We build handling and spot-welding cells and sell them through dealers. We need a floor-mounted six-axis jointed arm for heavy parts.

1. Payload is 210 kg, with its centre up to 300 mm ahead of the tool flange, on the flange's axis.
2. Reach is 2,650 mm from the base's turning axis to the wrist centre.
3. The base turns 180° each way. The wrist rolls at least 160°, bends 105° and turns its flange 320°, each way.
4. Speeds from base to flange are at least 95, 75, 85, 140, 180 and 260°/s.
5. It returns to a taught point within ±0.2 mm.
6. Mass is at most 1,650 kg. Dealers set it down with a fork-lift truck or a crane and fix it to concrete with M20 anchors.
7. The tool flange follows ISO 9409-1-125-6-M10.
8. It runs from our present cabinet: 380 V three-phase, six servo drives and a 24 V supply. Power and signals arrive on two separate plugs of size 24B.
9. Protection is IP54, indoors, among dust and splashes.
10. If control is lost, the base, shoulder and elbow must meet mechanical stops just past their working range.
11. With the drives off, a person must be able to free each axis singly from outside.
12. Motor cables must run where the work can't catch them. Customers need places on the arm to fix their own hoses and cables.
13. A dealer's fitter must be able to change any motor without parting a joint of the arm.
14. We need 150 a year. We are a machine builder: that number won't pay for dies, and a small crew assembles by hand with one crane and one press.

**Design reasoning**

**What 210 kg asks of each axis**

1. The payload weighs 210 × 9.81 = 2,060 N. I put the flange 250 mm ahead of the wrist centre, so the load hangs 550 mm out and asks 1,133 N m of the bend axis. The wrist's own weight brings that to about 1,166 N m. With the wrist bent sideways, the roll axis sees the same.

2. The links are 280 mm forward to the shoulder, 1,171 mm up the lower arm, 270 mm up to the forearm's axis and 1,210 mm along it. The shoulder leans 75° at most, and there they reach 280 + 1,171 × sin 75° + √(270² + 1,210²) = 2,651 mm. A lower arm of 1,130 mm would give 2,650 mm only if it lay level, and at 75° it would stop at 2,611. From the elbow the load's lever is √(1,760² + 270²) = 1,781 mm, or 3,670 N m. At 75° of lean the shoulder carries 2,060 × (1.131 + 1.781) = 6,000 N m from the payload alone.

**Holding up the arm without a giant shoulder drive**

3. With the links' own weight, the shoulder needs about 11,950 N m at full reach, by estimate. The chosen reducer is rated at 7,000. A counterweight on a 500 mm tail would need 6,250 / (9.81 × 0.5 × sin 75°) = 1,320 kg, which breaks the mass limit. I use a spring balancer behind the shoulder, pulling on a 250 mm crank.

4. Three nested springs give 10.3 kN upright and 25.0 kN at full forward lean. There the rod stands square to the crank, so it takes off 25.0 × 0.25 = 6,250 N m. The drive has most to hold near 35° of lean. The arm asks about 9,170 N m there, and the springs take off 13,200 × 0.167 = 2,210, which leaves 6,960. With 1.5 kN less preload it would be 7,210, 3% over the reducer's rating. The can swings on two trunnions. Each bush is 50 mm in bore and 20 long, and carries 12,500 / (50 × 20) = 12.5 MPa.

5. A parallel link would move the elbow drive down to the shoulder. That saves 87 kg at the elbow, or 87 × 9.81 × 1.131 = 965 N m, but adds a second lever and more pivots. I put the drive at the elbow and use one lower arm on the near side.

**Drives that fit the speeds**

6. One arc minute of play at the shoulder moves the outstretched flange by 0.8 mm. I therefore buy low-backlash cycloidal reducers whose main bearings also carry the links. Every motor has a brake and an absolute encoder. Output is motor torque × ratio × 0.8, or the reducer's rating if that is less:

| Axis | Motor, N m | Ratio | Rated, N m | Speed |
|---|---|---|---|---|
| 1 | 35 | 162 | 3,130 | 110°/s |
| 2 | 48 | 217 | 7,000 | 83°/s |
| 3 | 35 | 182 | 4,900 | 99°/s |
| 4 | 14.3 | 110 | 1,170 | 158°/s |
| 5 | 14.3 | 110 | 1,225 | 206°/s |
| 6 | 6.4 | 84 | 410 | 300°/s |

Axis 6 can hold the load 410 / 2,060 = 0.2 m off its centre line.

7. The whole forearm hangs on reducer 4. At the elbow's peak torque it is tilted by about 10,100 N m. Its two taper roller bearings have load centres 96 mm apart, so each takes 10,100 / 0.096 = 105 kN against a static rating of 277 kN.

8. Motor 6 could sit in the nose. Its 200 mm of body and encoder would push the flange out to about 450 mm, and the bend axis would need 2,060 × 0.75 = 1,545 N m. It goes in the forearm instead, and drives through a belt, a cross shaft and a pair of mitre gears. Moving axis 5 then turns motor 6 too, which the controller must correct.

**Cables through turning joints**

9. A motor on the centre line of axis 1 or 4 would block the cable way. Both stand beside it and drive a hollow reducer through spur gears. The leads twist 180° over 600 mm at the base (300° a metre) and 185° over 580 mm at the forearm (319° a metre). Torsion cable for 360° a metre suits both. Between them the leads climb inside the lower arm, with a free loop at the shoulder and one at the elbow.

10. The lower arm's outer face has two pads, each with two M8 threads 30 mm apart, for customers' lines.

**A full turn and still a stop**

11. A fixed peg 26 mm wide and a 40 mm dog, meeting 212 mm from the axis, would cost about 18° of turn. The peg is therefore the nose of a lever, which the dog swings over to either wall of a slot. The base stops about 2° past the full turn. The shoulder and elbow have polyurethane buffers, 50 mm across and 25 high.

**Castings that carry the load**

12. The base, turret, lower arm, elbow housing, wrist body and balancer can are sand-cast ductile iron. At 150 a year patterns suffice, and hollow shapes come from cores. Many pattern faces have 1.5° of draft. The lower arm's shank has walls of about 18 mm. Heavy machined pads need their own risers or chills.

13. The forearm and its two covers are A356 aluminium. Iron would weigh about 2.6 times as much for the same walls, far out on the arm. The forearm's tube has walls of 12 mm.

14. Pilots centre the reducers and the grip of class 12.9 screws carries the torque. On the shoulder output, 18 M16 screws at about 130 kN each, with friction of 0.15 on a 123 mm radius, hold 43,000 N m. The drive's peak is 17,500.

**Making**

- Cast, then milled or bored: the six iron and three aluminium castings.
- Turned: rod, piston, pins, sleeves, cartridges, lids and tool flange, from bar, tube or sawn discs.
- Hobbed and case-hardened: the spur gears, in 16MnCr5.
- Laser-cut: plates, clamps and gaskets.
- Hot coiled: the balancer springs, with shot peening and presetting called for on the drawing.
- Bought: motors, reducers, bearings, belts, mitre gears, seals, connectors and torsion cable.

**Assembly and service**

1. Fit reducer 1 and the stop lever to the base. Lower the turret on and add motor 1.
2. Fit reducer 2 and motor 2, then the lower arm.
3. Build the elbow housing with its drive and bolt it on.
4. Build the wrist on the bench and set it in the forearm's fork. Swing axis 5 before tightening the floating support ring, so that the bearing finds the reducer's axis. Hang the forearm.
5. Draw in the wrist leads. Fit motors 5 and 6, belts, near cover, far cover and motor 4.
6. Close the balancer in the press and pin it in with the arm upright.
7. Clamp the harness, fit the connector plate and the hub lids, fill the grease and zero the axes.

Motors 1 to 4 draw out with their input gears on. Motors 5 and 6 lie under the covers; the far cover comes off first, because the near cover's screws are turned from the far side. The brake is in the motor, so the link must be propped before a motor comes out.

**Check against the brief**

1. Payload: missed on reducer life. By estimate, axis 4 is asked 1,166 N m of its 1,170, axis 5 1,166 of 1,225 and axis 2 6,960 of 7,000. Such thin margins aren't shown to hold: the links must be weighed and the sums redone before release, with larger reducers if they fall short. Axis 3 reaches an estimated 5,100 N m in its worst pose, 4% over. Motor 3 gives 35 × 182 × 0.8 = 5,100 N m, with nothing spare, so its heating there is to be tested. A larger elbow drive would load the shoulder more. Does the buyer accept (4,900 / 5,100)^(10/3) = 88% of reducer 3's rated life in that pose?
2. Reach: met, at 280 + 1,131 + 1,240 = 2,651 mm with the shoulder at its full lean of 75°.
3. Ranges: met, at 180°, 185°, 120° and 360° each way.
4. Speeds: to be tested on 380 V. The gearing gives the table's figures. Motors 1 to 3 give rated torque only up to half their top speed.
5. Repeatability: to be tested.
6. Mass: met, at 1,460 kg of the 1,650 allowed. Anchors: not shown. The eight holes stand in pairs 54 and 60 mm apart, too close for M20 anchors to hold fully in concrete. Either four anchors must be shown to take the arm's peak pull, or the holes must move apart. The fork-lift pockets that bolt under four pads aren't in the model yet, and must be drawn and sized for the whole arm. Lifting by crane is missed: one M16 eye bolt holds only about 700 kg, so the arm must hang from several points. The turret needs lifting eyes, any two of which hold the brief's 1,650 kg on slanting slings, and then a test lift.
7. Tool flange: met, with six M10 threads on a 125 mm circle, an 80 mm recess and a 10 mm dowel hole.
8. Cabinet: plugs met, with two size 24B inlets at the rear of the base. Whether its drives give the 65 A that motor 2 draws at peak, and its 24 V supply the 6 × 1.1 = 6.6 A of the brakes, is to be tested.
9. IP54: to be tested. The bottom plate and the two window plates have no gaskets, and need them first.
10. Stops: missed. They are fitted on all three axes, but the payload alone brings ½ × 210 × 4.3² = 1,940 J at 83°/s, too much for one buffer. At 110°/s and 3.2 m out it brings ½ × 210 × 6.1² = 3,900 J to the base's lever, which has no buffer. All three stops must be sized for the loaded arm's energy, then tested. Axes 4 to 6 have none, so a lost axis 4 could over-twist its leads; it needs a stop as well.
11. Release: met, with six guarded buttons armed by a key. They need the cabinet's 24 V.
12. Cables: customers' fixings met on the lower arm, with four M8 threads. The forearm has only a lifting thread, and needs pads for lines that run on to the tool. The two free loops and the runs over the turret and behind the elbow lie outside the castings, and their clearance from the work is to be tested.
13. Motor change: met for motors 1 to 4, with the link propped. Motors 5 and 6 come out with their plugs on, so the forearm's cable clamp must be loosened and slack fed in; that is to be tested.
14. Volume: no piece made here needs a die. Whether a small crew with one crane and one press can build about three arms a week isn't shown; the hours must be worked out, then timed on the first arm. The first casting of each pattern should be X-rayed at its heavy places.

The turret's foot sees an estimated 240 MPa at the drives' peak torque, and the springs' wire swings by about 400 MPa each stroke. Both need a life test. With its cast skin, ductile iron bears less than 200 MPa of repeated bending, so the foot must first be thickened to stay well below that.

**Next**

1. Rework the turret and the stops, settle the anchors, and add the fork-lift pockets, gaskets and forearm pads. The model that follows has none of these changes, and can't be released without them.
2. Weigh the links, redo the sums for the reducers and get the buyer's answer on reducer 3, also before release.

design.py (build123d, millimetres) builds the pieces and their assembly, and ends with product, the parts list, where each made piece names the folder of its shop programs. Its other words: bodies: what moves as one, the first standing still; joins: how the copies of a body hold; joints: a tree, each at 0 in the pose drawn; stops: copies that meet at the end of a range; loops: pins that close a linkage; couples: gears, screws, belts and cables; followers: pushed along until they touch; springs: their two ends; cables: drawn only; order: each copy with the way it comes from, and how far; show: about six seconds of the product at work; stands: false if it is held, hung or bolted down; mounted: what a wall, door or bench holds; pushed: stays until it is moved on; yearly: how many are made in a year; spec: the ratings, loads, sizes and flows of such a product; drives: what moves each axis; tools: tool points with their payload. Part 1 of 6:

FILE: design.py
"""Six-axis industrial arm: 210 kg at 2650 mm, with a spring balancer behind the shoulder."""
import math
from bisect import bisect
from functools import cache
from itertools import accumulate
from typing import NamedTuple

from build123d import *


# ======================================================================== axes
# 1 waist, 2 shoulder, 3 elbow, 4 roll, 5 bend, 6 twist
SHOULDER_X, SHOULDER_Z = 280, 700
ARM_LENGTH, ELBOW_RISE, FOREARM_LENGTH, WRIST_LENGTH = 1171, 270, 1210, 250  # reaches 2651 at the shoulder's full lean of 75 degrees
ELBOW_Z = SHOULDER_Z + ARM_LENGTH
WRIST_X, WRIST_Z = SHOULDER_X + FOREARM_LENGTH, ELBOW_Z + ELBOW_RISE
X, Y, Z = Vector(1, 0, 0), Vector(0, 1, 0), Vector(0, 0, 1)
FLOOR, SHOULDER, ELBOW, WRIST = Pos(0, 0, 0), Pos(SHOULDER_X, 0, SHOULDER_Z), Pos(SHOULDER_X, 0, ELBOW_Z), Pos(WRIST_X, 0, WRIST_Z)

# ======================================================================== shop standards
DRAFT, LEAD_IN, PILOT_PLAY, RUN_PLAY, PRESS = 1.5, 0.8, 0.06, 0.15, 0.09  # a bush closes in by most of its press
RACE_PRESS, RACE_PLAY, DOWEL_PRESS = 0.01, 0.014, 0.012  # a bearing is tight on its shaft (k5) and slides in its housing (H7)
LID_PLAY = 0.2
TRUE_PLAY = 0.02  # H7 on h6: the pilots that keep the two ends of axis 5 in line
PITCH = {3: 0.5, 4: 0.7, 5: 0.8, 6: 1, 8: 1.25, 10: 1.5, 12: 1.75, 16: 2}
CLEARANCE = {3: 3.4, 4: 4.5, 5: 5.5, 6: 6.6, 8: 9, 10: 11, 12: 13.5, 16: 17.5}  # ISO 273 medium
DOWEL_HOLE = {8: 8.4, 10: 10.5}  # ISO 273 fine
HEAD = {4: 7, 5: 8.5, 6: 10, 8: 13, 10: 16, 12: 18, 16: 24}  # ISO 4762
COUNTERBORE = {6: 11, 8: 14, 10: 17.5, 12: 20, 16: 26}
KEY = {19: (6, 2.8), 20: (6, 2.8), 24: (8, 3.3), 35: (10, 3.3)}  # DIN 6885: width, depth in the hub
RING_CORD, RING_GROOVE, RING_GROOVE_W = 3, 2.5, 4  # O-rings
CIRCLIP_GROOVE, CIRCLIP_T = 1.5, {55: 2, 70: 2.5}  # DIN 471; the groove is 0.15 wider than the clip
ZERO_D, ZERO_DEPTH = 6, 10  # reamed holes for the zeroing gauge
UP = (Align.CENTER, Align.CENTER, Align.MIN)

# ======================================================================== base
FOOT = [(-354, 282), (-150, 325), (143, 325), (298, 292)]  # half of the outline
FOOT_H, FOOT_RELIEF, FOOT_PAD_Y = 50, 10, 215
ANCHORS, ANCHOR_D = [(-258, 262), (-200, 278), (216, 272), (260, 240)], 22  # for M20 anchors
DATUM_Y, DATUM_W, DATUM_H = 328, 80, 20
DRUM_R, DRUM_H, DRUM_WALL, DRUM_TOP = 250, 225, 24, 40
BOX_REAR, BOX_WAIST, BOX_FRONT, BOX_Y, BOX_H, BOX_WALL = -463, -362, -262, 225, 212, 16
NECK_Y, NECK_H = 165, 150
PANEL_X, PANEL_Z, PANEL_W, PANEL_H, PANEL_T = -418, 108, 380, 156, 5  # connector plate, sunk in the box
FOAM_T, PANEL_GAP, DISTANCE_D = 6, 4, 8  # its gasket, squeezed down to the distance sleeves on the cast seat
TUNNEL_Z = 28
BOTTOM_D, BOTTOM_T = 500, 3
NECK_BLEND, STOP_BLOCK_Z, WAIST_ZERO_AT = 22, 306, (-312, 0)
# The stop of axis 1 is a lever in a fan-shaped slot of the block, under the sweep of the fork pads. Its nose rises inside them, where only the turret's dog passes.
# The dog swings it over to either wall, which it meets 2 degrees beyond the full turn. The drive's peak torque puts 35 kN on the nose and 410 MPa in the lever.
STOP_PIVOT_AT, STOP_SWING, STOP_ARM, STOP_SHANK, STOP_W, STOP_T, STOP_NOSE_D, STOP_NOSE_H = (-332, 50, 288), (-14, 25), 124, 70, 44, 22, 26, 22
STOP_PIN_D, STOP_PIN_SEAT_L, STOP_HEAD_D, STOP_HEAD_T, STOP_END_PLAY = 30, 32, 36, 4, 0.3
STOP_BLOCK_ROOM = [(-340, -34), (-286, -34), (-286, 108), (-340, 108), (-340, 78), (-308, 78), (-308, 22), (-340, 22)]  # cored round the pin's boss
FRONT_LUG_AT, FRONT_LUG_Z, FRONT_LUG_HOLE = (284, 60), 68, 13

# ======================================================================== turret
NECK_R, NECK_Z, DECK_R, DECK_UNDER, DECK_Z = 186, 305, 260, 348, 380
GEAR_ROOM_R, GEAR_ROOM_Z = 126, 354
PINION_BEARING, PINION_BEARING_Z, PINION_FLOAT = (55, 90, 18), 372, 3  # 6011, just above the mesh of axis 1
FORK_PAD_X, FORK_PAD_W, FORK_PAD_Y, FORK_PAD_Z, FORK_PAD_H = 179, 122, 270, 315, 71
FORK_PAD_T, FORK_SCREW_PITCH = 36, 70  # two M16 under each pad take the fork-lift pockets
TAB_Z, TAB_TOP = 340, 369
PEDESTAL_R, PEDESTAL_PLATE, PEDESTAL_Z = 70, 25, 495
CABLE_BUSH_L, GLAND_D, GLAND_LEDGE_D, GLAND_LEDGE_T, GLAND_SQUEEZE = 20, 86, 70, 10, 3  # the cable bush in the column, squeezed onto its cast ledge by two plates
GLAND_PLATE, GLAND_OPENING, GLAND_SCREWS = (70, 86, 5), (26, 56), [(58, -8), (58, 32)]
HOUSING_R, HOUSING_BOSS_R, HOUSING_FACE, HOUSING_BACK = 250, 218, -130, 10
SHOULDER_MOTOR_Y, MOTOR_WELL_R, MOTOR_WALL = 50, 84, 26
WEB, WEB_Y = [(110, 360), (254, 360), (300, 436), (411, 470, 10), (446, 560), (110, 620)], (-70, -26)  # thickness
FILLET_Z, NECK_COVE = DECK_Z - 1, 20  # the fillets on the deck run out just under its face; the cove lies between neck and deck
# Behind its web, the shoulder housing stands on a leg that is splayed out to the far side of the deck, and the post widens to close that triangle at the rear
LEG_BACK = [(4, 600), (4, 544, 80), (96, FILLET_Z, 30), (116, FILLET_Z), (116, 370)]
LEG_SIDE = [(120, 370), (234, 370), (234, FILLET_Z), (211, FILLET_Z, 22), (211, 404), (300, 520), (300, 600), (120, 600)]
LEG_END = [(16, 370), (16, FILLET_Z), (48, FILLET_Z, 14), (-44, 560), (-44, 600), *LEG_BACK]
POST_SIDE = [(86, 370), (144, 370), (144, FILLET_Z), (131, FILLET_Z, 12), (131, 600), (99, 600), (99, FILLET_Z, 12), (86, FILLET_Z)]
POST_END = [(-158, 370), (-158, FILLET_Z), (-140, FILLET_Z, 20), (-112, 500, 100), (-112, 600), *LEG_BACK]
TRUNNION_X, BALANCER_Y = -365, -232
HORN_BOSS_R, HORN_GAP, HORN_BOSS_L, HORN_T = 71, 172, 63, 36
TRUNNION_D, TRUNNION_HEAD_D, TRUNNION_HEAD_T, CAP_SEAT_D, CAP_SEAT_DEPTH, CAP_T = 60, 110, 12, 116, 24, 4
NEAR_HORN = [(-372, 770), (-281, 771), (-237, 750), (-154, 748), (-120, 733), (-82, 727), (-32, 688), (-3, 638), (-2, 479), (-158, 491), (-252, 512), (-398, 638)]
HORN_STEP, HORN_STEP_DEPTH = [(-338, 769), (-234, 722, 30), (-101, 728), (-88, 800), (-338, 800)], 14
# A backing on the near horn's inner face and a cross wall to the cable column make it nearly as stiff as the far one
HORN_BACKING, HORN_BACKING_Y = [(-296, 742), (-240, 716), (-90, 712), (-12, 632), (-12, 486), (-158, 497), (-246, 518), (-330, 592), (-330, 626), (-296, 660)], -390
HORN_WALL, HORN_WALL_X, HORN_WALL_T = [(-416, 490), (-416, 636), (-384, 636, 10), (-292, 494, 60), (-64, 468), (-64, 372), (-232, 372), (-318, 418), (-390, 462)], -52, 34
HORN_BEAD, HORN_BEAD_R = [(-7, -441, 492), (16, -403, 453), (38, -332, 406), (52, -236, 376)], 8  # along the front edge of the horn's cradle
FAR_HORN = [(-365, 770), (-200, 760), (-40, 762), (60, 806), (70, 620), (-95, 610), (-95, 370), (-232, 370), (-240, 500), (-398, 638)]

# ======================================================================== lower arm (x, z from axis 2)
ARM_INNER, ARM_PARTING, ARM_WALL = -186, -256, 18
SHOULDER_HUB_FACE, SHOULDER_FACE_R, SHOULDER_HUB_R, SHOULDER_RECESS_R = -370, 186, 206, 156
ELBOW_HUB_FACE, ELBOW_HUB_R, ELBOW_RECESS_R = -340, 166, 148
DRIVE_FACE, HUB_FLOOR = -192, 30  # where reducers 2 and 3 bear
SHOULDER_LID_Y, SHOULDER_LID_D, ELBOW_LID_Y, ELBOW_LID_D, LID_H, LID_T = -290, 304, -326, 292, 26, 4
LID_LOCK_D, LID_LOCK_L, LID_LOCK_Z, LID_LOCK_W = 8, 16, -17.5, 9  # set screws in a groove of each lid's skirt
LID_LOCK_ANGLES = {"Shoulder": (-10, 235), "Elbow": (0, 165)}
# the shank: z, rear x, front x, outer y, inner y
SHANK = [(10, -184, 190, -384, -200), (50, -186, 197, -384, -200), (92, -167, 197, -384, -200), (148, -124, 195, -383, -200), (200, -108, 194, -380, -199),
         (290, -106, 193, -370, -198), (560, -111, 183, -355, -198), (830, -117, 173, -343, -198), (1011, -123, 167, -338, -198), (1081, -136, 164, -335, -198), (1141, -146, 156, -332, -198)]
SHANK_ROOM = [(140, -107, 195, -370, -200), (215, -107, 194, -370, -199), *SHANK[5:8], (1051, -124, 165, -336, -198)]
SHANK_FULLNESS = (4, 5)
CRANK_R, CRANK_DROP, LUG_R, LUG_FACE = 250, 8, 72, -310
CRANK_X, CRANK_Z = -CRANK_R * math.cos(math.radians(CRANK_DROP)), -CRANK_R * math.sin(math.radians(CRANK_DROP))
CLAMP_PADS, CLAMP_PAD_PITCH = [(41, 317, -376), (24, 896, -349)], 30  # x, z, face y
PAD_BLANK_AT, PAD_BLANK_L = 12, 8  # a set screw closes the bottom of each pad's thread
CREST_W, CREST_FLANK, CREST_H = 44, 10, 1.5  # the flat crest between the two pads
WINDOWS, WINDOW_W, WINDOW_H = [(41, 373), (24, 880)], 80, 128  # cable windows
WINDOW_PLATE_W, WINDOW_PLATE_H, WINDOW_PLATE_T, GROMMET_D = 124, 158, 3, 72
STOP_Y, BUFFER_Y, BUFFER_D, BUFFER_H, BUFFER_STUD = -134, -159, 50, 25, 10
# Each stop: its hub's z; radius, angle and aim of two buffers, which meet their lugs flat 2 degrees beyond the range; its outer and inner corners
ARM_STOPS = [(0, [(257, 70, 297), (266, 85, 219)], [(95, 288), (12, 290)], []), (ARM_LENGTH, [(193, 253, 156), (193, 291.5, 29)], [], [(25, -166), (-12, -168)])]
STRAP_PAD = (86, 473)  # x, z of the earth strap's screw

# ======================================================================== elbow housing (x, z from axis 3)
ELBOW_BODY_R, ELBOW_BACK, ELBOW_MOTOR_Y = 167, -28, 20
ROLL_DRUM_R, ROLL_DRUM_REAR, ROLL_DRUM_FRONT, ROLL_DRUM_WALL, ROLL_ROOM_R = 130, 118, 211, 25, 90
TOP_PAD_X, TOP_PAD_L, TOP_PAD_Z = 134, 52, ELBOW_RISE + ROLL_DRUM_R + 9
CRADLE = [(-32, 130), (-32, 253), (38, 253), (38, 268), (103, 316), (113, 322), (120, 340), (120, 130)]
CRADLE_WALL = 18
FRONT_RIB = [(140, -84), (160, -78), (186, 10, 400), (204, 120, 400), (202, 205), (184, 205), (180, 60), (140, 0)]
# On the far side the neck's wall runs back into the motor's pad, and the front rib and a gusset flare out under both ends of the drum of axis 4
FAR_NECK, FAR_NECK_Y = [(40, 86), (88, 80), (88, 30), (172, 26), (196, 170), (124, 170), (120, 134, 40)], (-38, -10)
FRONT_RIB_END = [(-120, -90), (-20, -90), (-20, 10, 100), (40, 130, 60), (90, 178), (90, 210), (-120, 210)]
GUSSET, GUSSET_X, GUSSET_T = [(-36, 30), (-14, 30), (40, 130, 60), (80, 170), (70, 176), (-36, 176)], 120, 22
SADDLE_X, SADDLE_Y = -112, 42  # pad of the harness clamp

# ======================================================================== forearm (x, z from the wrist centre)
ROOT_X, ROOT_L, ROOT_R, TUBE_R, BELLY_R, FOREARM_WALL = -937, 43, 106.5, 83, 116, 12
BELLY_FROM, BELLY_TO, RIB_T, ROOT_SEAM = -710, -490, 16, 22
BELLY_END, DECK_FROM, CHEEK_REAR = -322, -280, -110  # the belly ends between the covers
TOP_BOSS_X, TOP_BOSS_Z = -362, BELLY_R + 8
SIDE_Y, SIDE_TIP_X, SIDE_TIP_R, SIDE_END_R = 126, -763, 70, 95
RIB_FILLET, INNER_TUBE_L, INNER_RIB_L = 12, 90, 200  # each side rib meets its panel in a fillet; tube and rib go on inside the panel, where the rib runs out
FIELD = ((-722, 50), (-520, 66), 4)  # raised field on the side panel
COVER_REAR_X, COVER_REAR_R, COVER_FRONT_R = -295, 108.5, 117.5
CHEEK_IN, POCKET_Y, COVER_SEAT_Y, COVER_Y, COVER_WALL = 92, 118, 140, 190, 5  # widths
GASKET_T, GASKET_GAP = 2, 1.6  # under the covers, free and squeezed
COVER_BOSS_R, FAR_BOSS_R, SCALLOP_R, FAR_COVER_FLANGE = 6, 11, 7, 14
THROAT_X, THROAT_FLAT, THROAT_SLOPE, THROAT_WALL, THROAT_HOLE_D, ROOT_HOLE_D = -132, 42, 31, 9, 50, 70
THROAT_PLATE_W, THROAT_PLATE_T, THROAT_SCREW_PITCH = 76, 3, 56  # on the same foam and sleeves as the connector plate
CLAMP_RIB_X, CLAMP_RIB_Y, CLAMP_RIB_T, CLAMP_RIB_H, DRAIN_X = -490, 6, 20, 108, -400  # seat of the wrist leads' clamp
TWIST_WINDOW_Z, TWIST_WINDOW_ROOM = 53, 5  # round motor 6; the room is left behind it at the end of its slots
MOTOR_PLATE_T, SLOT_TRAVEL = 8, 6
BELT_Y, BELT_W, BELT_T, BELT_PITCH, PULLEY_END_Y, PULLEY_FACE = 152, 20, 2.5, 8, 174, 23.5  # HTD 8M
BEND_TEETH, TWIST_TEETH, BEND_CENTRES, TWIST_CENTRES = (26, 28), (22, 45), 212, 332.7  # belts 640 and 936 long lie straight in the middle of the slots

# ======================================================================== wrist
WRIST_HUB_R, WRIST_HUB_Y, NOSE_R, NOSE_X = 102, 88, 84, 186
BEND_FACE, BEND_WALL, CARTRIDGE_SEAT = -66, 32, 74
LINE_BORE_D, LINE_BORE_RELIEF = 70, 3  # the way by which the cross cartridge's seat is bored from the side of reducer 5
CARTRIDGE_PILOT_D, CARTRIDGE_PILOT_L, CARTRIDGE_FLANGE_T, CARTRIDGE_END, CARTRIDGE_NECK_D = 68, 22, 10, 46, 60
CARTRIDGE_FLANGE_D, CARTRIDGE_PCD = (106, 140), (92, 126)  # in the nose, and across, where the screws stand clear of the support bearing
SUPPORT_BEARING, SUPPORT_Z, SHAFT_BEARING = (70, 110, 20), 20, (20, 47, 14)  # 6014 and 6204
SUPPORT_BORE, SUPPORT_FLOAT, SUPPORT_RING_L, SUPPORT_FLANGE_D, SUPPORT_FLANGE_T, SUPPORT_PCD, SUPPORT_SEAL_D = 144, 0.5, 25, 188, 8, 171, 149
SHAFT_SEAL, SHAFT_SEAL_Z = (28, 40, 7), 1  # DIN 3760, behind the bearing at each mitre gear
DISC_SPRING, DISC_SPRING_ROOM, SHIM_D, SHIM_T = (30.5, 46.5, 0.6), 1, 28, 0.5  # the spring is 1.5 high when free
BEVEL_MODULE, BEVEL_TEETH, BEVEL_FACE, BEVEL_HUB_L, BEVEL_SHAFT_END = 2.5, 24, 13, 32, 98
WASHER_D, WASHER_T, PULLEY_CAP_D = 32, 3, 74
FLANGE_D, FLANGE_T, FLANGE_NECK_D, FLANGE_L = 160, 22, 135, 41
TOOL_PCD, TOOL_RECESS_D, TOOL_RECESS_DEPTH, TOOL_DOWEL_D = 125, 80, 8, 10  # ISO 9409-1-125-6-M10
FLANGE_ZERO_DEPTH = 8  # the flange's zero hole stops short of the tool's dowel

# ======================================================================== balancer (z along the rod, from the trunnions)
CAN_R, CAN_BORE_R, CAN_REAR, CAN_FRONT, CAN_EDGE, CAN_FLOOR = 150, 133, -212, 302, 26, 20
CAN_LID_T, CAN_BOSS_Y, LIFT_LUG_Z, LIFT_LUG_H = 26, 168, 60, 37
PIN_D, BUSH_D, BUSH_L, BUSH_FLANGE_D, BUSH_FLANGE_T = 50, 60, 20, 72, 1.8
END_PLAY = 0.6  # at each trunnion
CRANK_SEAT_D, CRANK_SEAT_L, CRANK_HEAD_D, CRANK_HEAD_T, CRANK_SCREW_PCD = 45, 24, 60, 12, 22
EYE_BEARING, EYE_BALL_D, EYE_SHOULDER_D, EYE_SLEEVE_FLANGE_D = (50, 90, 28), 82, 82, 60  # sealed spherical roller bearing 2210
EYE_CLIP_D, EYE_CLIP_T, EYE_CLIP_WIDTHS = 93.5, 3, (7.6, 3.2)  # DIN 472
ROD_D, ROD_REAR, ROD_COLLAR_D, ROD_COLLAR_T, ROD_BORE, ROD_BORE_L, ROD_THREAD, ROD_PITCH, ROD_THREAD_L = 70, -174, 90, 12, 40, 310, 30, 2, 30
PISTON_HUB_L, PISTON_BORE, SPRING_PLAY, GUIDE_PRESS = 36, 72, 4, 0.04
PISTON_D, GUIDE_D, GUIDE_BORE, GUIDE_END, GUIDE_BUSH_D, GUIDE_BUSH_L = 256, 35, 25, 120, 45, 40
EYE_T, EYE_NECK = 44, 88
WIPER_T, NIPPLE_THREAD, GREASE_GROOVE_W = 6, 8, 3
# The springs are hot coiled from ground bar, shot peened and preset, to EN 13906-1.
# The three springs give 76 N/mm: 10.3 kN with the arm upright and 25.0 kN at full forward lean, which takes 6250 N m off axis 2.
# Each is then within 0.56 of its wire's strength and, with its ends ground, 38 or more from solid. Wire, outside, active coils, preload, seat on the piston:
SPRINGS = {"Outer spring": (23, 254, 6, 115, 20), "Inner spring": (18, 198, 8, 150, 25), "Core spring": (14, 152, 10.5, 170, 30)}
PISTON_Z = ROD_REAR + ROD_COLLAR_T
SPRING_SEATS = {name: PISTON_Z + sizes[-1] for name, sizes in SPRINGS.items()}
CRANK = Vector(SHOULDER_X + CRANK_X, BALANCER_Y, SHOULDER_Z + CRANK_Z)
TRUNNION = Vector(TRUNNION_X, BALANCER_Y, SHOULDER_Z)
EYE_Z = (CRANK - TRUNNION).length

# ======================================================================== spur stages of the hollow axes
WAIST_MODULE, WAIST_TEETH, WAIST_GEAR_T, WAIST_SLEEVE_D, WAIST_SLEEVE_BORE = 2.5, (19, 89), 25, 95, 84
ROLL_MODULE, ROLL_TEETH, ROLL_GEAR_T, ROLL_SLEEVE_D, ROLL_SLEEVE_BORE = 2, (25, 75), 22, 55, 46
WAIST_CENTRES, ROLL_CENTRES = WAIST_MODULE * sum(WAIST_TEETH) / 2, ROLL_MODULE * sum(ROLL_TEETH) / 2
BACKLASH, SLEEVE_FLANGE_T, SLEEVE_RING_Z = 0.15, 6, 13
ROLL_GEAR_GAP, LINER_BORE, LINER_HEAD_D, LINER_HEAD_L, LINER_COLLAR_D, LINER_PRESS = 10, 40, 56, 42, 78, 0.1


# ======================================================================== places, holes and bolted joints
def frame(origin, z, x=None):
    return Plane(origin=origin, z_dir=z, x_dir=x if x is not None else Z if abs(z.Z) < 0.9 else X).location


def axis_of(place):
    return Plane(place).z_dir


def polar(r, degrees):
    return r * math.cos(math.radians(degrees)), r * math.sin(math.radians(degrees))


def evenly(count, first=0):
    return [first + 360 * k / count for k in range(count)]


def circle_of(at, pcd, angles, z=0, way=1):
    """Places on a bolt circle in the frame at; way -1 turns them over."""
    return [at * Pos(*polar(pcd / 2, a), z) * Rot(0 if way > 0 else 180, 0, 0) for a in angles]


def radial(hub, r, degrees, y):
    """A place on the rim of a hub that lies across the arm, with z out of the rim."""
    x, z = polar(r, degrees)
    return hub * frame((x, y, z), Vector(x, 0, z).normalized(), Y)


def side(y):
    """The side view's plane at y: x to the right, z up; it extrudes toward -y."""
    return Plane.XZ.offset(-y)


class Holes(NamedTuple):
    """Like holes in one piece. Each place lies on the face, with z out of the metal."""
    places: list
    d: float
    depth: float
    tapped: bool = False
    through: bool = False
    sink: tuple = ()
    reamed: bool = False
    pitch: float = 0

    @property
    def lead(self):
        return self.pitch or PITCH[self.d]

    @property
    def tap_drill(self):
        return round(self.d - self.lead + 0.01, 1)

    @property
    def drilled(self):
        return self.depth + (3 * self.lead if self.tapped and not self.through else 0)

    def threads(self, male=False):
        return [{"male": male, "d": self.d, "pitch": self.lead, "from": p.position, "to": (p * Pos(0, 0, -self.depth)).position} for p in self.places]


class Bolts(NamedTuple):
    """A bolted joint. Each place lies on the joint's face, with z toward the screw's head."""
    places: list
    size: int
    grip: float
    length: int
    standard: str = "ISO4762"

    def heads(self):
        return [p * Pos(0, 0, self.grip) for p in self.places]

    def tapped(self, origin, through=0):
        depth = through or math.ceil(self.length - self.grip + 1.5 * PITCH[self.size])
        return Holes([origin.inverse() * p for p in self.places], self.size, depth, tapped=True, through=bool(through))

    def cleared(self, origin, thick=0):
        sink = (COUNTERBORE[self.size], thick - self.grip) if thick else ()
        return Holes([origin.inverse() * p * Pos(0, 0, thick or self.grip) for p in self.places], CLEARANCE[self.size], thick or self.grip, through=True, sink=sink)


class Dowel(NamedTuple):
    """A dowel across a bolted joint, pressed half its length into the reducer. The place lies on the joint's face, with z toward the link.
    It only clocks the link, in a hole with play: the pilot centres it, and the screws' grip carries the torque."""
    place: Location
    d: int
    length: int

    def tight(self, origin):
        return Holes([origin.inverse() * self.place], self.d - DOWEL_PRESS, self.length / 2)

    def cleared(self, origin):
        return Holes([origin.inverse() * self.place * Rot(180, 0, 0)], DOWEL_HOLE[self.d], self.length / 2 + 2)


@cache
def hole_shape(d, depth, tap_drill, drilled, sink):
    mouth = [(sink[0] / 2, 0), (sink[0] / 2, -sink[1]), (d / 2, -sink[1])] if sink else [(d / 2, 0)]
    run_out = [(tap_drill / 2, -depth), (tap_drill / 2, -drilled)] if drilled > depth else []
    return turned([(0, 0), *mouth, (d / 2, -depth), *run_out, (0, -drilled)])


def drill(*groups):
    """Cuts these holes into the piece that is being built."""
    if groups:
        add([p * hole_shape(h.d, h.depth, h.tapped and h.tap_drill, h.drilled, h.sink) for h in groups for p in h.places], mode=Mode.SUBTRACT)


class Seat(NamedTuple):
    """A machined round seat with a lead-in. It starts at the place and goes down its z."""
    place: Location
    d: float
    depth: float


def bore(*seats):
    add([s.place * turned([(0, 0), (s.d / 2 + LEAD_IN, 0), (s.d / 2, -LEAD_IN), (s.d / 2, -s.depth), (0, -s.depth)]) for s in seats], mode=Mode.SUBTRACT)


def outline(corners, plane=Plane.XY):
    """A polygon through (u, v) or, with a rounded corner, (u, v, radius)."""
    with BuildSketch(plane) as sketch:
        add(Face(Wire.make_polygon([c[:2] for c in corners])))
        for radius in sorted({c[2] for c in corners if len(c) > 2 and c[2]}):
            spots = [Vector(*c[:2]) for c in corners if c[2:] == (radius,)]
            fillet([v for v in sketch.vertices() if any((Vector(v) - s).length < 1e-4 for s in spots)], radius)
    face = sketch.sketch.face()
    return face if face.normal_at().dot(plane.z_dir) > 0 else -face


def turned(profile):
    """A profile of (r, z) revolved about z."""
    with BuildPart() as part:
        revolve(outline(profile, Plane.XZ), Axis.Z)
    return part.part


def about_y(profile, x=0, z=0):
    """A profile of (r, y) revolved about the line through x, z."""
    return frame((x, 0, z), Y, -Z) * turned(profile)


def about_x(profile, y=0, z=0):
    return frame((0, y, z), X, -Z) * turned(profile)


def rounded(corners, radius):
    return [(*c[:2], c[2] if len(c) > 2 else radius) for c in corners]


def notch(r, root, z0, z1):
    """A groove in a rising profile."""
    return [(r, z0), (root, z0), (root, z1), (r, z1)]


def ring_notch(d, play, z, width=RING_GROOVE_W):
    """An O-ring's groove at z, in a spigot for a bore of d."""
    return notch((d - play) / 2, d / 2 - RING_GROOVE, z - width / 2, z + width / 2)


def clip_notch(d, z):
    """A circlip's groove that begins at z, in a bearing's journal."""
    return notch((d + RACE_PRESS) / 2, d / 2 - CIRCLIP_GROOVE, z, z + CIRCLIP_T[d] + 0.15)


def mirrored(half):
    """A whole outline from its half on the +v side."""
    return [(c[0], -c[1], *c[2:]) for c in half] + half[::-1]


def oval(rear, front, plane=Plane.XY):
    """Two circles (u, radius) on one line, with their tangents."""
    (a, ra), (b, rb) = rear, front
    turn = 90 + math.degrees(math.asin((rb - ra) / (b - a)))
    on = lambda u, r, angle: Vector(u, 0) + Vector(*polar(r, angle))
    with BuildSketch(plane) as sketch:
        with BuildLine():
            ThreePointArc(on(a, ra, turn), (a - ra, 0), on(a, ra, -turn))
            Line(on(a, ra, -turn), on(b, rb, -turn))
            ThreePointArc(on(b, rb, -turn), (b + rb, 0), on(b, rb, turn))
            Line(on(b, rb, turn), on(a, ra, turn))
        make_face()
    return sketch.sketch


def slab(corners, y0, y1, edge=0):
    """A side-view outline from y0 to y1, with the rims of both faces rounded."""
    with BuildPart() as part:
        extrude(outline(corners, side(y1)), amount=y1 - y0)
        if edge:
            ends = part.faces().sort_by(Axis.Y)
            fillet(ends[0].edges() + ends[-1].edges(), edge)
    return part.part


def cast_rib(side_view, end_view):
    """A rib that has one outline (x, z) from the side and another (y, z) from the end."""
    xs, ys = [c[0] for c in side_view], [c[0] for c in end_view]
    with BuildPart() as part:
        add(slab(side_view, min(ys) - 1, max(ys) + 1))
        extrude(outline(end_view, Plane.YZ.offset(min(xs) - 1)), amount=max(xs) - min(xs) + 2, mode=Mode.INTERSECT)
    return part.part


def block(corners, z0, z1, edge=0, draft=DRAFT):
    """A plan outline drawn up from z0 to z1 with draft, with its top rim rounded."""
    with BuildPart() as part:
        extrude(outline(corners, Plane.XY.offset(z0)), amount=z1 - z0, taper=draft)
        if edge:
            fillet(part.faces().sort_by(Axis.Z)[-1].edges(), edge)
    return part.part


def box(u0, u1, v0, v1, radius=0):
    return rounded([(u0, v0), (u1, v0), (u1, v1), (u0, v1)], radius)


def keyway(shaft_d, z0, z1):
    width, depth = KEY[shaft_d]
    return block(box(0, shaft_d / 2 + depth, -width / 2, width / 2), z0, z1, draft=0)


def key(shaft_d, z0, z1):
    """A round-ended parallel key as it stands in its shaft, on the +x side."""
    width, depth = KEY[shaft_d]
    with BuildPart() as part:
        with BuildSketch(Plane.YZ.offset(shaft_d / 2 + depth - 0.3)):
            with Locations((0, (z0 + z1) / 2)):
                SlotOverall(z1 - z0, width - 0.04, rotation=90)
        extrude(amount=-width)
    return part.part


# ======================================================================== lofted bodies
def section(x, y0, y1, z0, z1, powers, mid):
    """The outline across X at x: a superellipse above and below mid, each half leaning in by twice the draft."""
    y, half, edges = (y0 + y1) / 2, (y1 - y0) / 2, []
    for high, power in zip((z1 - mid, z0 - mid), powers):
        lean = math.tan(math.radians(2 * DRAFT)) * abs(high)
        turns = [k * math.pi / 400 for k in range(401)]
        rise = [abs(math.sin(t)) ** (2 / power) if 0 < k < 400 else 0 for k, t in enumerate(turns)]
        fine = [Vector(x, y + (half - lean * r) * math.copysign(abs(math.cos(t)) ** (2 / power), math.cos(t)), mid + high * r) for t, r in zip(turns, rise)]
        run = [0, *accumulate((b - a).length for a, b in zip(fine, fine[1:]))]
        spots = [(bisect(run, s := run[-1] * k / 12) - 1, s) for k in range(1, 12)]
        points = [fine[0], *(fine[i] + (fine[i + 1] - fine[i]) * ((s - run[i]) / (run[i + 1] - run[i])) for i, s in spots), fine[-1]]
        ways = [Vector(0, -lean, way * high).normalized() * (run[-1] / 12) for way in (1, -1)]
        edges.append(Edge.make_spline(points, ways, parameters=list(range(13)), scale=False))
    return Wire(edges)


def even(rows, count):
    """Rows at even steps, on curves that pass through the given ones and never overshoot them."""
    steps = [b[0] - a[0] for a, b in zip(rows, rows[1:])]
    rates = [[(v - u) / h for u, v in zip(a, b)] for a, b, h in zip(rows, rows[1:], steps)]
    slopes = [rates[0], *([2 * p * q / (p + q) if p * q > 0 else 0 for p, q in zip(a, b)] for a, b in zip(rates, rates[1:])), rates[-1]]
    out = []
    for i in range(count):
        s, k = i * sum(steps) / (count - 1), 0
        while k < len(steps) - 1 and s > steps[k]:
            s, k = s - steps[k], k + 1
        t, h = s / steps[k], steps[k]
        out.append([(1 + 2 * t) * (1 - t) ** 2 * a + t * (1 - t) ** 2 * h * p + t * t * (3 - 2 * t) * b + t * t * (t - 1) * h * q
                    for a, b, p, q in zip(rows[k], rows[k + 1], slopes[k], slopes[k + 1])])
    return out


def shank(rows, count, wall=0):
    """A smooth solid up the lower arm through its rows; with a wall, the room inside it."""
    along = Plane(origin=(0, 0, 0), x_dir=Z, z_dir=Y)
    return Solid.make_loft([along * section(z, x0 + wall, x1 - wall, y0 + wall, y1 - wall, SHANK_FULLNESS, ARM_PARTING) for z, x0, x1, y0, y1 in even(rows, count)])


# ======================================================================== bought drives
class Motor(NamedTuple):
    """An AC servo motor. z = 0 is its flange's face, the shaft points to -z, the sockets to +x."""
    name: str
    size: int
    body: int
    bell: int
    bell_d: int
    spigot_d: float
    pcd: int
    screw: int
    flange: int
    shaft_d: int
    shaft_l: int
    power_z: int
    kg: float
    at: Location

    @property
    def bolts(self):
        return Bolts(circle_of(self.at, self.pcd, evenly(4, 45)), self.screw, self.flange, 40 if self.screw > 8 else 25 if self.power_z < self.body else 20)

    @property
    def hub(self):
        """Where a hub sits on the shaft's shoulder, with z toward the shaft's tip."""
        return self.at * Pos(0, 0, -SHAFT_SHOULDER) * Rot(180, 0, 0)

    def end_screw(self, grip, length, standard="ISO4762"):
        return Bolts([self.hub * Pos(0, 0, self.shaft_l - SHAFT_SHOULDER)], 10 if self.shaft_d > 30 else 8, grip, length, standard)

    def socket(self, kind):
        """The foot of the power or encoder socket, in the motor's own frame."""
        z = self.power_z if kind == "Power" else self.body + self.bell - 15
        return frame(((self.size / 2 + 5 if z < self.body else self.bell_d / 2), 0, z), X, Z)

    def plug(self, kind):
        """The 180 frame takes the large power plug."""
        return "Main power" if kind == "Power" and self.size == 180 else kind


class Plug(NamedTuple):
    """An angled round plug: its thread, its height, and the height and length of its outlet."""
    d: int
    pitch: float
    high: int
    outlet_z: int
    outlet_l: int
    amps: int


class Reducer(NamedTuple):
    """A two-stage cycloidal reducer. z = 0 is its output face; the case lies toward +z, its flange from front to seat."""
    name: str
    ratio: float
    flange_d: int
    front_d: int
    pilot_d: int
    out_d: int
    journal_d: int
    race_d: int
    head: int
    front: int
    seat: int
    length: int
    kg: float
    at: Location
    bearing_w: int = 14


SHAFT_SHOULDER, SPIGOT_H, SOCKET_H, SOCKET_PAD = 8, 5, 8, 44
FLUTE_R, FLUTE_DEPTH = 0.33, 0.045  # of the frame's size
LEAD_D = {"Power": 11, "Encoder": 7}
PLUG_SIZES = {"Main power": Plug(40, 1.5, 46, 28, 40, 70), "Power": Plug(23, 1, 26, 17, 22, 30), "Encoder": Plug(17, 1, 26, 17, 22, 3)}
SERVO = "AC servo motor 400 V {} kW {} N m, with 24 V brake, thermal protector and absolute encoder"
WAIST_MOTOR = Motor(SERVO.format(5.5, 35), 180, 268, 54, 84, 114.3, 200, 12, 20, 35, 79, 200, 30, frame((0, WAIST_CENTRES, PEDESTAL_Z), Z, Y))
SHOULDER_MOTOR = WAIST_MOTOR._replace(name=SERVO.format(7.5, 48), body=320, power_z=250, kg=37, at=frame((SHOULDER_X, SHOULDER_MOTOR_Y, SHOULDER_Z), Y))
ELBOW_MOTOR = WAIST_MOTOR._replace(at=frame((SHOULDER_X, ELBOW_MOTOR_Y, ELBOW_Z), Y))
ROLL_MOTOR = Motor(SERVO.format(3, 14.3), 130, 212, 50, 86, 110, 145, 8, 14, 24, 55, 150, 14, frame((SHOULDER_X + ROLL_DRUM_REAR, ROLL_CENTRES, WRIST_Z), -X, -Y))
BEND_MOTOR = Motor("short " + SERVO.format(3, 14.3), 130, 155, 60, 76, 110, 145, 8, 12, 24, 55, 171, 12.5, frame((WRIST_X - BEND_CENTRES, -POCKET_Y, WRIST_Z), Y))
TWIST_MOTOR = Motor(SERVO.format(2, 6.4), 100, 140, 60, 76, 95, 115, 8, 12, 19, 55, 156, 6.5, frame((WRIST_X - TWIST_CENTRES, POCKET_Y, WRIST_Z), -Y, -X))

WAIST = Reducer("hollow cycloidal reducer, sealed unit of the 320C class, 3136 N m", 35.61, 450, 390, 380, 360, 324, 356, 8, 56, 86, 111, 80, frame((0, 0, DRUM_H + 86), -Z))
SHOULDER_DRIVE = Reducer("cycloidal reducer of the 700N class, 7000 N m", 217, 395, 350, 345, 315, 284, 315, 10, 32, 62, 165, 102, frame((SHOULDER_X, DRIVE_FACE, SHOULDER_Z), Y))
ELBOW_DRIVE = Reducer("cycloidal reducer of the 500N class, 4900 N m", 182, 325, 280, 278, 253, 224, 252, 10, 32, 62, 137, 57, frame((SHOULDER_X, DRIVE_FACE, ELBOW_Z), Y))
# The forearm hangs on the two taper roller bearings of reducer 4 (152.4 x 192 x 25, static rating 277 kN), which stand back to back with their load centres 96 apart.
# They bear 4150 N m at rest and 10100 N m (105 kN, a static safety of 2.6) when axis 3 gives its peak torque.
ROLL = Reducer("hollow cycloidal reducer on taper roller main bearings L630349/L630310, 1176 N m, 10500 N m tilting", 36.75, 250, 250, 206, 200, 152.4, 192, 6, 7, 67, 94, 24.5,
               frame((SHOULDER_X + ROLL_DRUM_FRONT + 67, 0, WRIST_Z), -X, Y), bearing_w=25)
BEND = Reducer("cycloidal reducer, sealed unit of the 125N class, 1225 N m", 102.17, 212, 182, 180, 160, 140, 164, 8, 52, 72, 80, 13.9, frame((WRIST_X, BEND_FACE, WRIST_Z), -Y))
TWIST = Reducer("cycloidal reducer of the 42N class, 412 N m", 41, 160, 160, 130, 120, 100, 118, 8, 10, 27, 62, 6.3, frame((WRIST_X + NOSE_X + 27, 0, WRIST_Z), -X))
REDUCERS = {"Waist": WAIST, "Shoulder": SHOULDER_DRIVE, "Elbow": ELBOW_DRIVE, "Roll": ROLL, "Bend": BEND, "Twist": TWIST}

# ======================================================================== frames of the smaller pieces
GEAR_PILOT_L = 8
WAIST_GEAR_AT = frame((0, 0, DRUM_H + WAIST.seat + 4), Z, Y)
ROLL_GEAR_AT = ROLL.at * Pos(0, 0, ROLL.length + ROLL_GEAR_GAP) * Rot(0, 0, 180 / ROLL_TEETH[1])
WAIST_SLEEVE_AT = WAIST.at * Pos(0, 0, WAIST.length) * Rot(180, 0, 0)
ROLL_SLEEVE_AT = ROLL.at
WAIST_GEAR_BORE, ROLL_GEAR_BORE, WAIST_TUBE_D, ROLL_TUBE_D = 110, 64, 146, 96
WAIST_PINION_L = PEDESTAL_Z - SHAFT_SHOULDER - (WAIST_GEAR_AT.position.Z - 2)
WAIST_SLEEVE_L, ROLL_SLEEVE_L = 167, 149
PINION_BEARING_AT = Pos(0, WAIST_CENTRES, PINION_BEARING_Z)
BALANCER = frame(TRUNNION, (CRANK - TRUNNION).normalized(), -Y.cross(CRANK - TRUNNION).normalized())  # x up, y toward the viewer
EYE_AT = BALANCER * frame((0, EYE_T / 2, EYE_Z), -Y, Z)  # x along the rod, y down
HORN_FACES = [frame(TRUNNION + Y * way * (HORN_GAP + HORN_BOSS_L), Y * way) for way in (-1, 1)]
CARTRIDGES = [frame((WRIST_X + CARTRIDGE_SEAT, 0, WRIST_Z), X), frame((WRIST_X, CARTRIDGE_SEAT, WRIST_Z), Y)]
BEVELS = [c * Pos(0, 0, -CARTRIDGE_PILOT_L) * Rot(180, 0, 0) for c in CARTRIDGES]
CROSS_PULLEY_AT = CARTRIDGES[1] * Pos(0, 0, CARTRIDGE_END)

BEND_PULLEY_AT = BEND.at * Pos(0, 0, BEND.length + 2)
FLANGE_AT = frame((WRIST_X + WRIST_LENGTH - FLANGE_L, 0, WRIST_Z), X)
COVERS = [WRIST, WRIST * Rot(180, 0, 0)]
PANEL = frame((PANEL_X - PANEL_GAP, 0, PANEL_Z), -X, -Y)  # x to the right and y up, seen from behind
BOTTOM = frame((0, 0, FOOT_RELIEF), -Z)
THROAT = frame((WRIST_X + THROAT_X, 0, WRIST_Z), X, Y)
THROAT_PLATE_AT = THROAT * Pos(0, 0, PANEL_GAP)
SUPPORT_RING_AT = WRIST * frame((0, POCKET_Y, 0), Y)
CRANK_PIN_AT = SHOULDER * frame((CRANK_X, ARM_PARTING, CRANK_Z), Y)
EYE_BEARING_Z = (EYE_T - EYE_BEARING[2]) / 2
CRANK_BEARING_Z = BALANCER_Y - ARM_PARTING - EYE_BEARING[2] / 2
CRANK_HEAD_Z = CRANK_BEARING_Z + EYE_BEARING[2]
GLAND_PLATES = [Pos(0, 0, PEDESTAL_Z), Pos(0, 0, PEDESTAL_Z + GLAND_PLATE[2]) * Rot(0, 180, 0)]
WINDOW_PLATES = [frame((SHOULDER_X + x, ARM_INNER, SHOULDER_Z + z), Y, X) for x, z in WINDOWS]
CLAMPS = [frame((SHOULDER_X, HOUSING_BACK + 2, SHOULDER_Z + 215), Y, X), frame((SHOULDER_X + SADDLE_X, SADDLE_Y, ELBOW_Z), -X, Y),
          WRIST * frame((CLAMP_RIB_X, CLAMP_RIB_Y, 0), Y, Z), frame((BOX_FRONT, 0, TUNNEL_Z), Z, Y)]
CLAMP_W, CLAMP_H, BASE_CLAMP_H, CLAMP_PITCH, CLAMP_L, CLAMP_B, CLAMP_T = 54, 24, 36, 84, 100, 20, 2
ACCESS_HOLES = [CLAMPS[2] * Pos(way * CLAMP_PITCH / 2, 0, SIDE_Y + FIELD[2] - CLAMP_RIB_Y) for way in (-1, 1)]  # for a driver to the forearm's clamp
STOP_ROOT = ARM_INNER - 30
BUFFERS = [radial(SHOULDER * Pos(x, 0, z + hub), 1, aim, STOP_ROOT) * Pos(0, 0, -1) * Rot(0, DRAFT, 0) * Pos(BUFFER_Y - STOP_ROOT, 0, 0)
           for hub, seats, _, _ in ARM_STOPS for r, a, aim in seats for x, z in [polar(r, a)]]
HUBS = {"Shoulder": (SHOULDER, SHOULDER_HUB_R, SHOULDER_LID_Y, SHOULDER_LID_D), "Elbow": (ELBOW, ELBOW_HUB_R + 2, ELBOW_LID_Y, ELBOW_LID_D)}
# at the tips of the lids' set screws
LID_LOCKS = {name: [radial(hub, d / 2 - RING_GROOVE, a, y - LID_LOCK_Z) for a in LID_LOCK_ANGLES[name]] for name, (hub, _, y, d) in HUBS.items()}
PAD_THREADS = [SHOULDER * frame((x + way * CLAMP_PAD_PITCH / 2, y, z), -Y) for x, z, y in CLAMP_PADS for way in (-1, 1)]
# Each grease room has an inlet and an outlet
BEND_PORT_PCD, BEND_PORT_ANGLES = 196, evenly(2, 56.25)
GREASE_PORTS = {"turret": [frame((-104, 22, DECK_Z), Z), frame((14, -110, DECK_Z), Z), *[frame((SHOULDER_X + x, HOUSING_BACK, SHOULDER_Z + z), Y) for x, z in ((0, -140), (125, 60))]],
                "elbow": [frame((SHOULDER_X + 120, ELBOW_BACK, ELBOW_Z), Y), frame((SHOULDER_X, ELBOW_BACK, ELBOW_Z - 120), Y),
                          *[frame((SHOULDER_X + ROLL_DRUM_REAR, y, WRIST_Z + z), -X) for y, z in ((-20, 70), (-66, -28))]],
                "wrist": [WRIST * frame((-WRIST_HUB_R - 2, 6, 0), -X), WRIST * frame((0, 6, -WRIST_HUB_R), -Z), *[WRIST * frame(X * 134 + way * (NOSE_R - 1), way) for way in (Y, -Z)]],
                "eye": [EYE_AT * frame((0, -LUG_R, EYE_T / 2), -Y)],
                "Waist": [WAIST.at * frame((0, -WAIST.flange_d / 2, (WAIST.front + WAIST.seat) / 2), -Y)],
                "Bend": circle_of(BEND.at, BEND_PORT_PCD, BEND_PORT_ANGLES, BEND.seat)}
# Sintered breathers for both hubs, the shank's lowest corner, the base and the forearm's belly
BREATHERS = [radial(SHOULDER, SHOULDER_HUB_R, 270, -240), radial(ELBOW, ELBOW_HUB_R + 2, 200, ARM_PARTING), SHOULDER * frame((195, ARM_PARTING, 155), X), BOTTOM * Pos(0, 0, BOTTOM_T),
             WRIST * frame((DRAIN_X, 0, -BELLY_R), -Z)]
STOP_AT = Pos(*STOP_PIVOT_AT)
# At its zero, each axis has a reamed hole on either link that one gauge enters together with the other
ZERO_HOLES = {"base": [Pos(*WAIST_ZERO_AT, STOP_BLOCK_Z)],
              "turret": [Pos(*WAIST_ZERO_AT, TAB_TOP), radial(SHOULDER, HOUSING_BOSS_R, 0, -115)],
              "lower arm": [radial(SHOULDER, SHOULDER_HUB_R - 1, 0, -200), radial(ELBOW, ELBOW_HUB_R + 1, 180, -200)],
              "elbow": [radial(ELBOW, ELBOW_BODY_R + 1, 180, -112), ELBOW * Pos(TOP_PAD_X + TOP_PAD_L - 10, 0, TOP_PAD_Z)],
              "forearm": [WRIST * Pos(ROOT_X + ROOT_SEAM / 2, 0, ROOT_R), WRIST * Pos(0, 105, COVER_FRONT_R)],
              "wrist": [WRIST * Pos(0, 68, WRIST_HUB_R - 1), WRIST * Pos(NOSE_X - 19, 0, NOSE_R)],
              "flange": [FLANGE_AT * frame((FLANGE_D / 2, 0, FLANGE_L - FLANGE_T / 2), X)]}
STRAP_ENDS = [SHOULDER * frame((44, HOUSING_BACK + 2, 183), Y, X), SHOULDER * frame((STRAP_PAD[0], ARM_INNER, STRAP_PAD[1]), Y, X)]
POWER_INLET, SIGNAL_INLET = (-95, 32, 140, 43, 112, 35), (-95, -32, 140, 43, 112, 35)  # x, y, flange and cut-out of size 24B, whose holes are 130 x 32
BUTTONS = [(24 + 24 * k, 48) for k in range(6)]  # brake release
KEY_SWITCH, KEY_SWITCH_THREAD, KEY_SWITCH_L = (-4, 44), 16, 30  # arms the buttons
BOARD_X, BOARD_Y, BOARD_W, BOARD_H, BOARD_T, BOARD_INSET, SPACER_L = 80, -14, 140, 76, 2, 5, 12
BOARD_HOLE_D, TERMINAL_PITCH = 3.2, 5.08
CELL_AT, CELL_PEGS, CELL_PEG_D = (12, -11), [(2.75, 6), (49.23, -6)], 2.64  # holder for an AA cell, Keystone 2460
BOARD_PLUGS = {"J1": (50, 8), "J2": (-24, 9), "J3": (-24, -27), "J4": (-24, 27), "J5": (50, -27)}  # 24 V, brakes in, brakes out, buttons, encoder backup
BOARD_HOLES = [(x * (BOARD_W / 2 - BOARD_INSET), y * (BOARD_H / 2 - BOARD_INSET)) for x in (-1, 1) for y in (-1, 1)]
BOARD_AT = PANEL * Pos(BOARD_X, BOARD_Y, -SPACER_L) * Rot(0, 180, 0)
EARTH, EARTH_SCREW_L, LOCK_WASHER_T, EARTH_NUT_H, LUG_T, LUG_REACH, LUG_BARREL_L = (-12, -3), 20, 0.7, 5.2, 1, 14, 12


def grid(at, half_x, half_y):
    return [at * Pos(x, y) for x in (-half_x, half_x) for y in (-half_y, half_y)]


def cover_screw_places(spots, y, toward):
    return [WRIST * frame((x, y, z * way), toward) for x, z in spots for way in (1, -1)]


COVER_FRONT_SPOTS, COVER_REAR_SPOTS = [polar(112, 60), (-120, 107)], [(-270, 103.5)]
ROLL_CASE_ANGLES = [middle + 12 * (k - 3.5) for middle in (90, 270) for k in range(8)]  # above and below, where the tilting moment acts and a driver passes the forearm
BEND_PLATE_SLOTS, TWIST_PLATE_SLOTS = [(x, z) for x in (-45, 45) for z in (-77, 77)], [(x, z) for x in (-18, 34) for z in (-63, 63)]

# ======================================================================== bolted joints
# Cap screws are class 12.9 and button heads 10.9; all go in with medium threadlocker.
BOLTS = {
    "Waist case screw": Bolts(circle_of(WAIST.at, 420, evenly(16, 11.25), WAIST.seat, -1), 12, 17, 40),
    "Waist output screw": Bolts(circle_of(WAIST.at, 296, [a + b for a in evenly(3, 90) for b in (-30, -10, 10, 30)]), 16, WAIST.length, 140),
    "Waist gear screw": Bolts(circle_of(WAIST_GEAR_AT, 128, evenly(6)), 8, WAIST_GEAR_T, 40),
    "Waist sleeve screw": Bolts(circle_of(WAIST_SLEEVE_AT, 116, evenly(4, 45), 0, -1), 6, SLEEVE_FLANGE_T, 16),
    "Waist motor screw": WAIST_MOTOR.bolts,
    "Waist pinion screw": WAIST_MOTOR.end_screw(91, 110),
    "Stop screw": Bolts([STOP_AT * Pos(0, 0, -STOP_PIN_SEAT_L)], 10, STOP_PIN_SEAT_L + STOP_T - 11, 60),
    "Shoulder case screw": Bolts(circle_of(SHOULDER_DRIVE.at, 373, evenly(24, 7.5), SHOULDER_DRIVE.seat, -1), 12, 30, 50),
    "Shoulder output screw": Bolts(circle_of(SHOULDER_DRIVE.at, 246, evenly(18), 0, -1), 16, HUB_FLOOR, 55),
    "Shoulder motor screw": SHOULDER_MOTOR.bolts,
    "Shoulder input screw": SHOULDER_MOTOR.end_screw(121, 140),
    "Elbow case screw": Bolts(circle_of(ELBOW_DRIVE.at, 303, evenly(20, 9), ELBOW_DRIVE.seat, -1), 12, 30, 50),
    "Elbow output screw": Bolts(circle_of(ELBOW_DRIVE.at, 190, evenly(16), 0, -1), 16, HUB_FLOOR, 55),
    "Elbow motor screw": ELBOW_MOTOR.bolts,
    "Elbow input screw": ELBOW_MOTOR.end_screw(91, 110),
    "Roll case screw": Bolts(circle_of(ROLL.at, 232, ROLL_CASE_ANGLES, ROLL.seat, -1), 8, 51, 65),
    "Roll output screw": Bolts(circle_of(ROLL.at, 134, evenly(12, 15)), 10, ROLL.length - 5, 110),
    "Roll gear screw": Bolts(circle_of(ROLL_GEAR_AT, 81, evenly(6)), 6, ROLL_GEAR_T, 35),
    "Roll sleeve screw": Bolts(circle_of(ROLL_SLEEVE_AT, 70, evenly(4, 45), 0, -1), 5, SLEEVE_FLANGE_T, 16),
    "Roll motor screw": ROLL_MOTOR.bolts,
    "Roll pinion screw": ROLL_MOTOR.end_screw(1 + WASHER_T, 20, "ISO7380"),
    "Bend case screw": Bolts(circle_of(BEND.at, 198, evenly(16), BEND.front), 8, BEND.seat - BEND.front, 35),
    "Bend output screw": Bolts(circle_of(BEND.at, 116, evenly(12, 15)), 12, BEND.length - 18, 80),
    "Bend motor screw": BEND_MOTOR.bolts,
    "Bend plate screw": Bolts([WRIST * frame((x - BEND_CENTRES, -POCKET_Y, z), -Y) for x, z in BEND_PLATE_SLOTS], 6, MOTOR_PLATE_T, 20),
    "Bend pulley screw": BEND_MOTOR.end_screw(1 + WASHER_T, 20, "ISO7380"),
    "Bend input screw": Bolts([BEND.at * Pos(0, 0, PULLEY_END_Y + BEND_FACE - 1)], 8, 1 + WASHER_T, 20, "ISO7380"),
    "Twist case screw": Bolts(circle_of(TWIST.at, 146, evenly(16, 11.25), TWIST.seat, -1), 6, 10, 20),
    "Twist motor screw": TWIST_MOTOR.bolts,
    "Twist plate screw": Bolts([WRIST * frame((x - TWIST_CENTRES, POCKET_Y, z), Y) for x, z in TWIST_PLATE_SLOTS], 6, MOTOR_PLATE_T, 20),
    "Twist pulley screw": TWIST_MOTOR.end_screw(1 + WASHER_T, 20, "ISO7380"),
    "Twist input screw": Bolts([CARTRIDGES[0] * Pos(0, 0, BEVEL_SHAFT_END)], 8, 23, 40),
    "Cross pulley screw": Bolts([CARTRIDGES[1] * Pos(0, 0, BEVEL_SHAFT_END)], 8, 2 + WASHER_T, 20, "ISO7380"),
    "Bevel screw": Bolts([b * Pos(0, 0, BEVEL_HUB_L - 1) for b in BEVELS], 8, 1 + WASHER_T, 20, "ISO7380"),
    "Cartridge screw": Bolts([p for c, pcd in zip(CARTRIDGES, CARTRIDGE_PCD) for p in circle_of(c, pcd, evenly(6, 30))], 6, CARTRIDGE_FLANGE_T, 20),
    "Support screw": Bolts(circle_of(SUPPORT_RING_AT, SUPPORT_PCD, evenly(8, 22.5)), 8, SUPPORT_FLANGE_T, 25),
    "Flange screw": Bolts(circle_of(TWIST.at, 60, evenly(8, 22.5), 0, -1), 10, 18, 35),
    # the near cover's screws go in from behind it, with a driver through the threads of the far cover's
    "Cover front screw": Bolts(cover_screw_places(COVER_FRONT_SPOTS, -COVER_SEAT_Y - GASKET_GAP, Y), 5, COVER_SEAT_Y + GASKET_GAP - CHEEK_IN, 60),
    "Cover rear screw": Bolts(cover_screw_places(COVER_REAR_SPOTS, -COVER_SEAT_Y - GASKET_GAP, Y), 5, COVER_SEAT_Y + GASKET_GAP - SIDE_Y, 25),
    "Far cover screw": Bolts(cover_screw_places(COVER_FRONT_SPOTS + COVER_REAR_SPOTS, COVER_SEAT_Y, Y), 6, GASKET_GAP + FAR_COVER_FLANGE, 30),
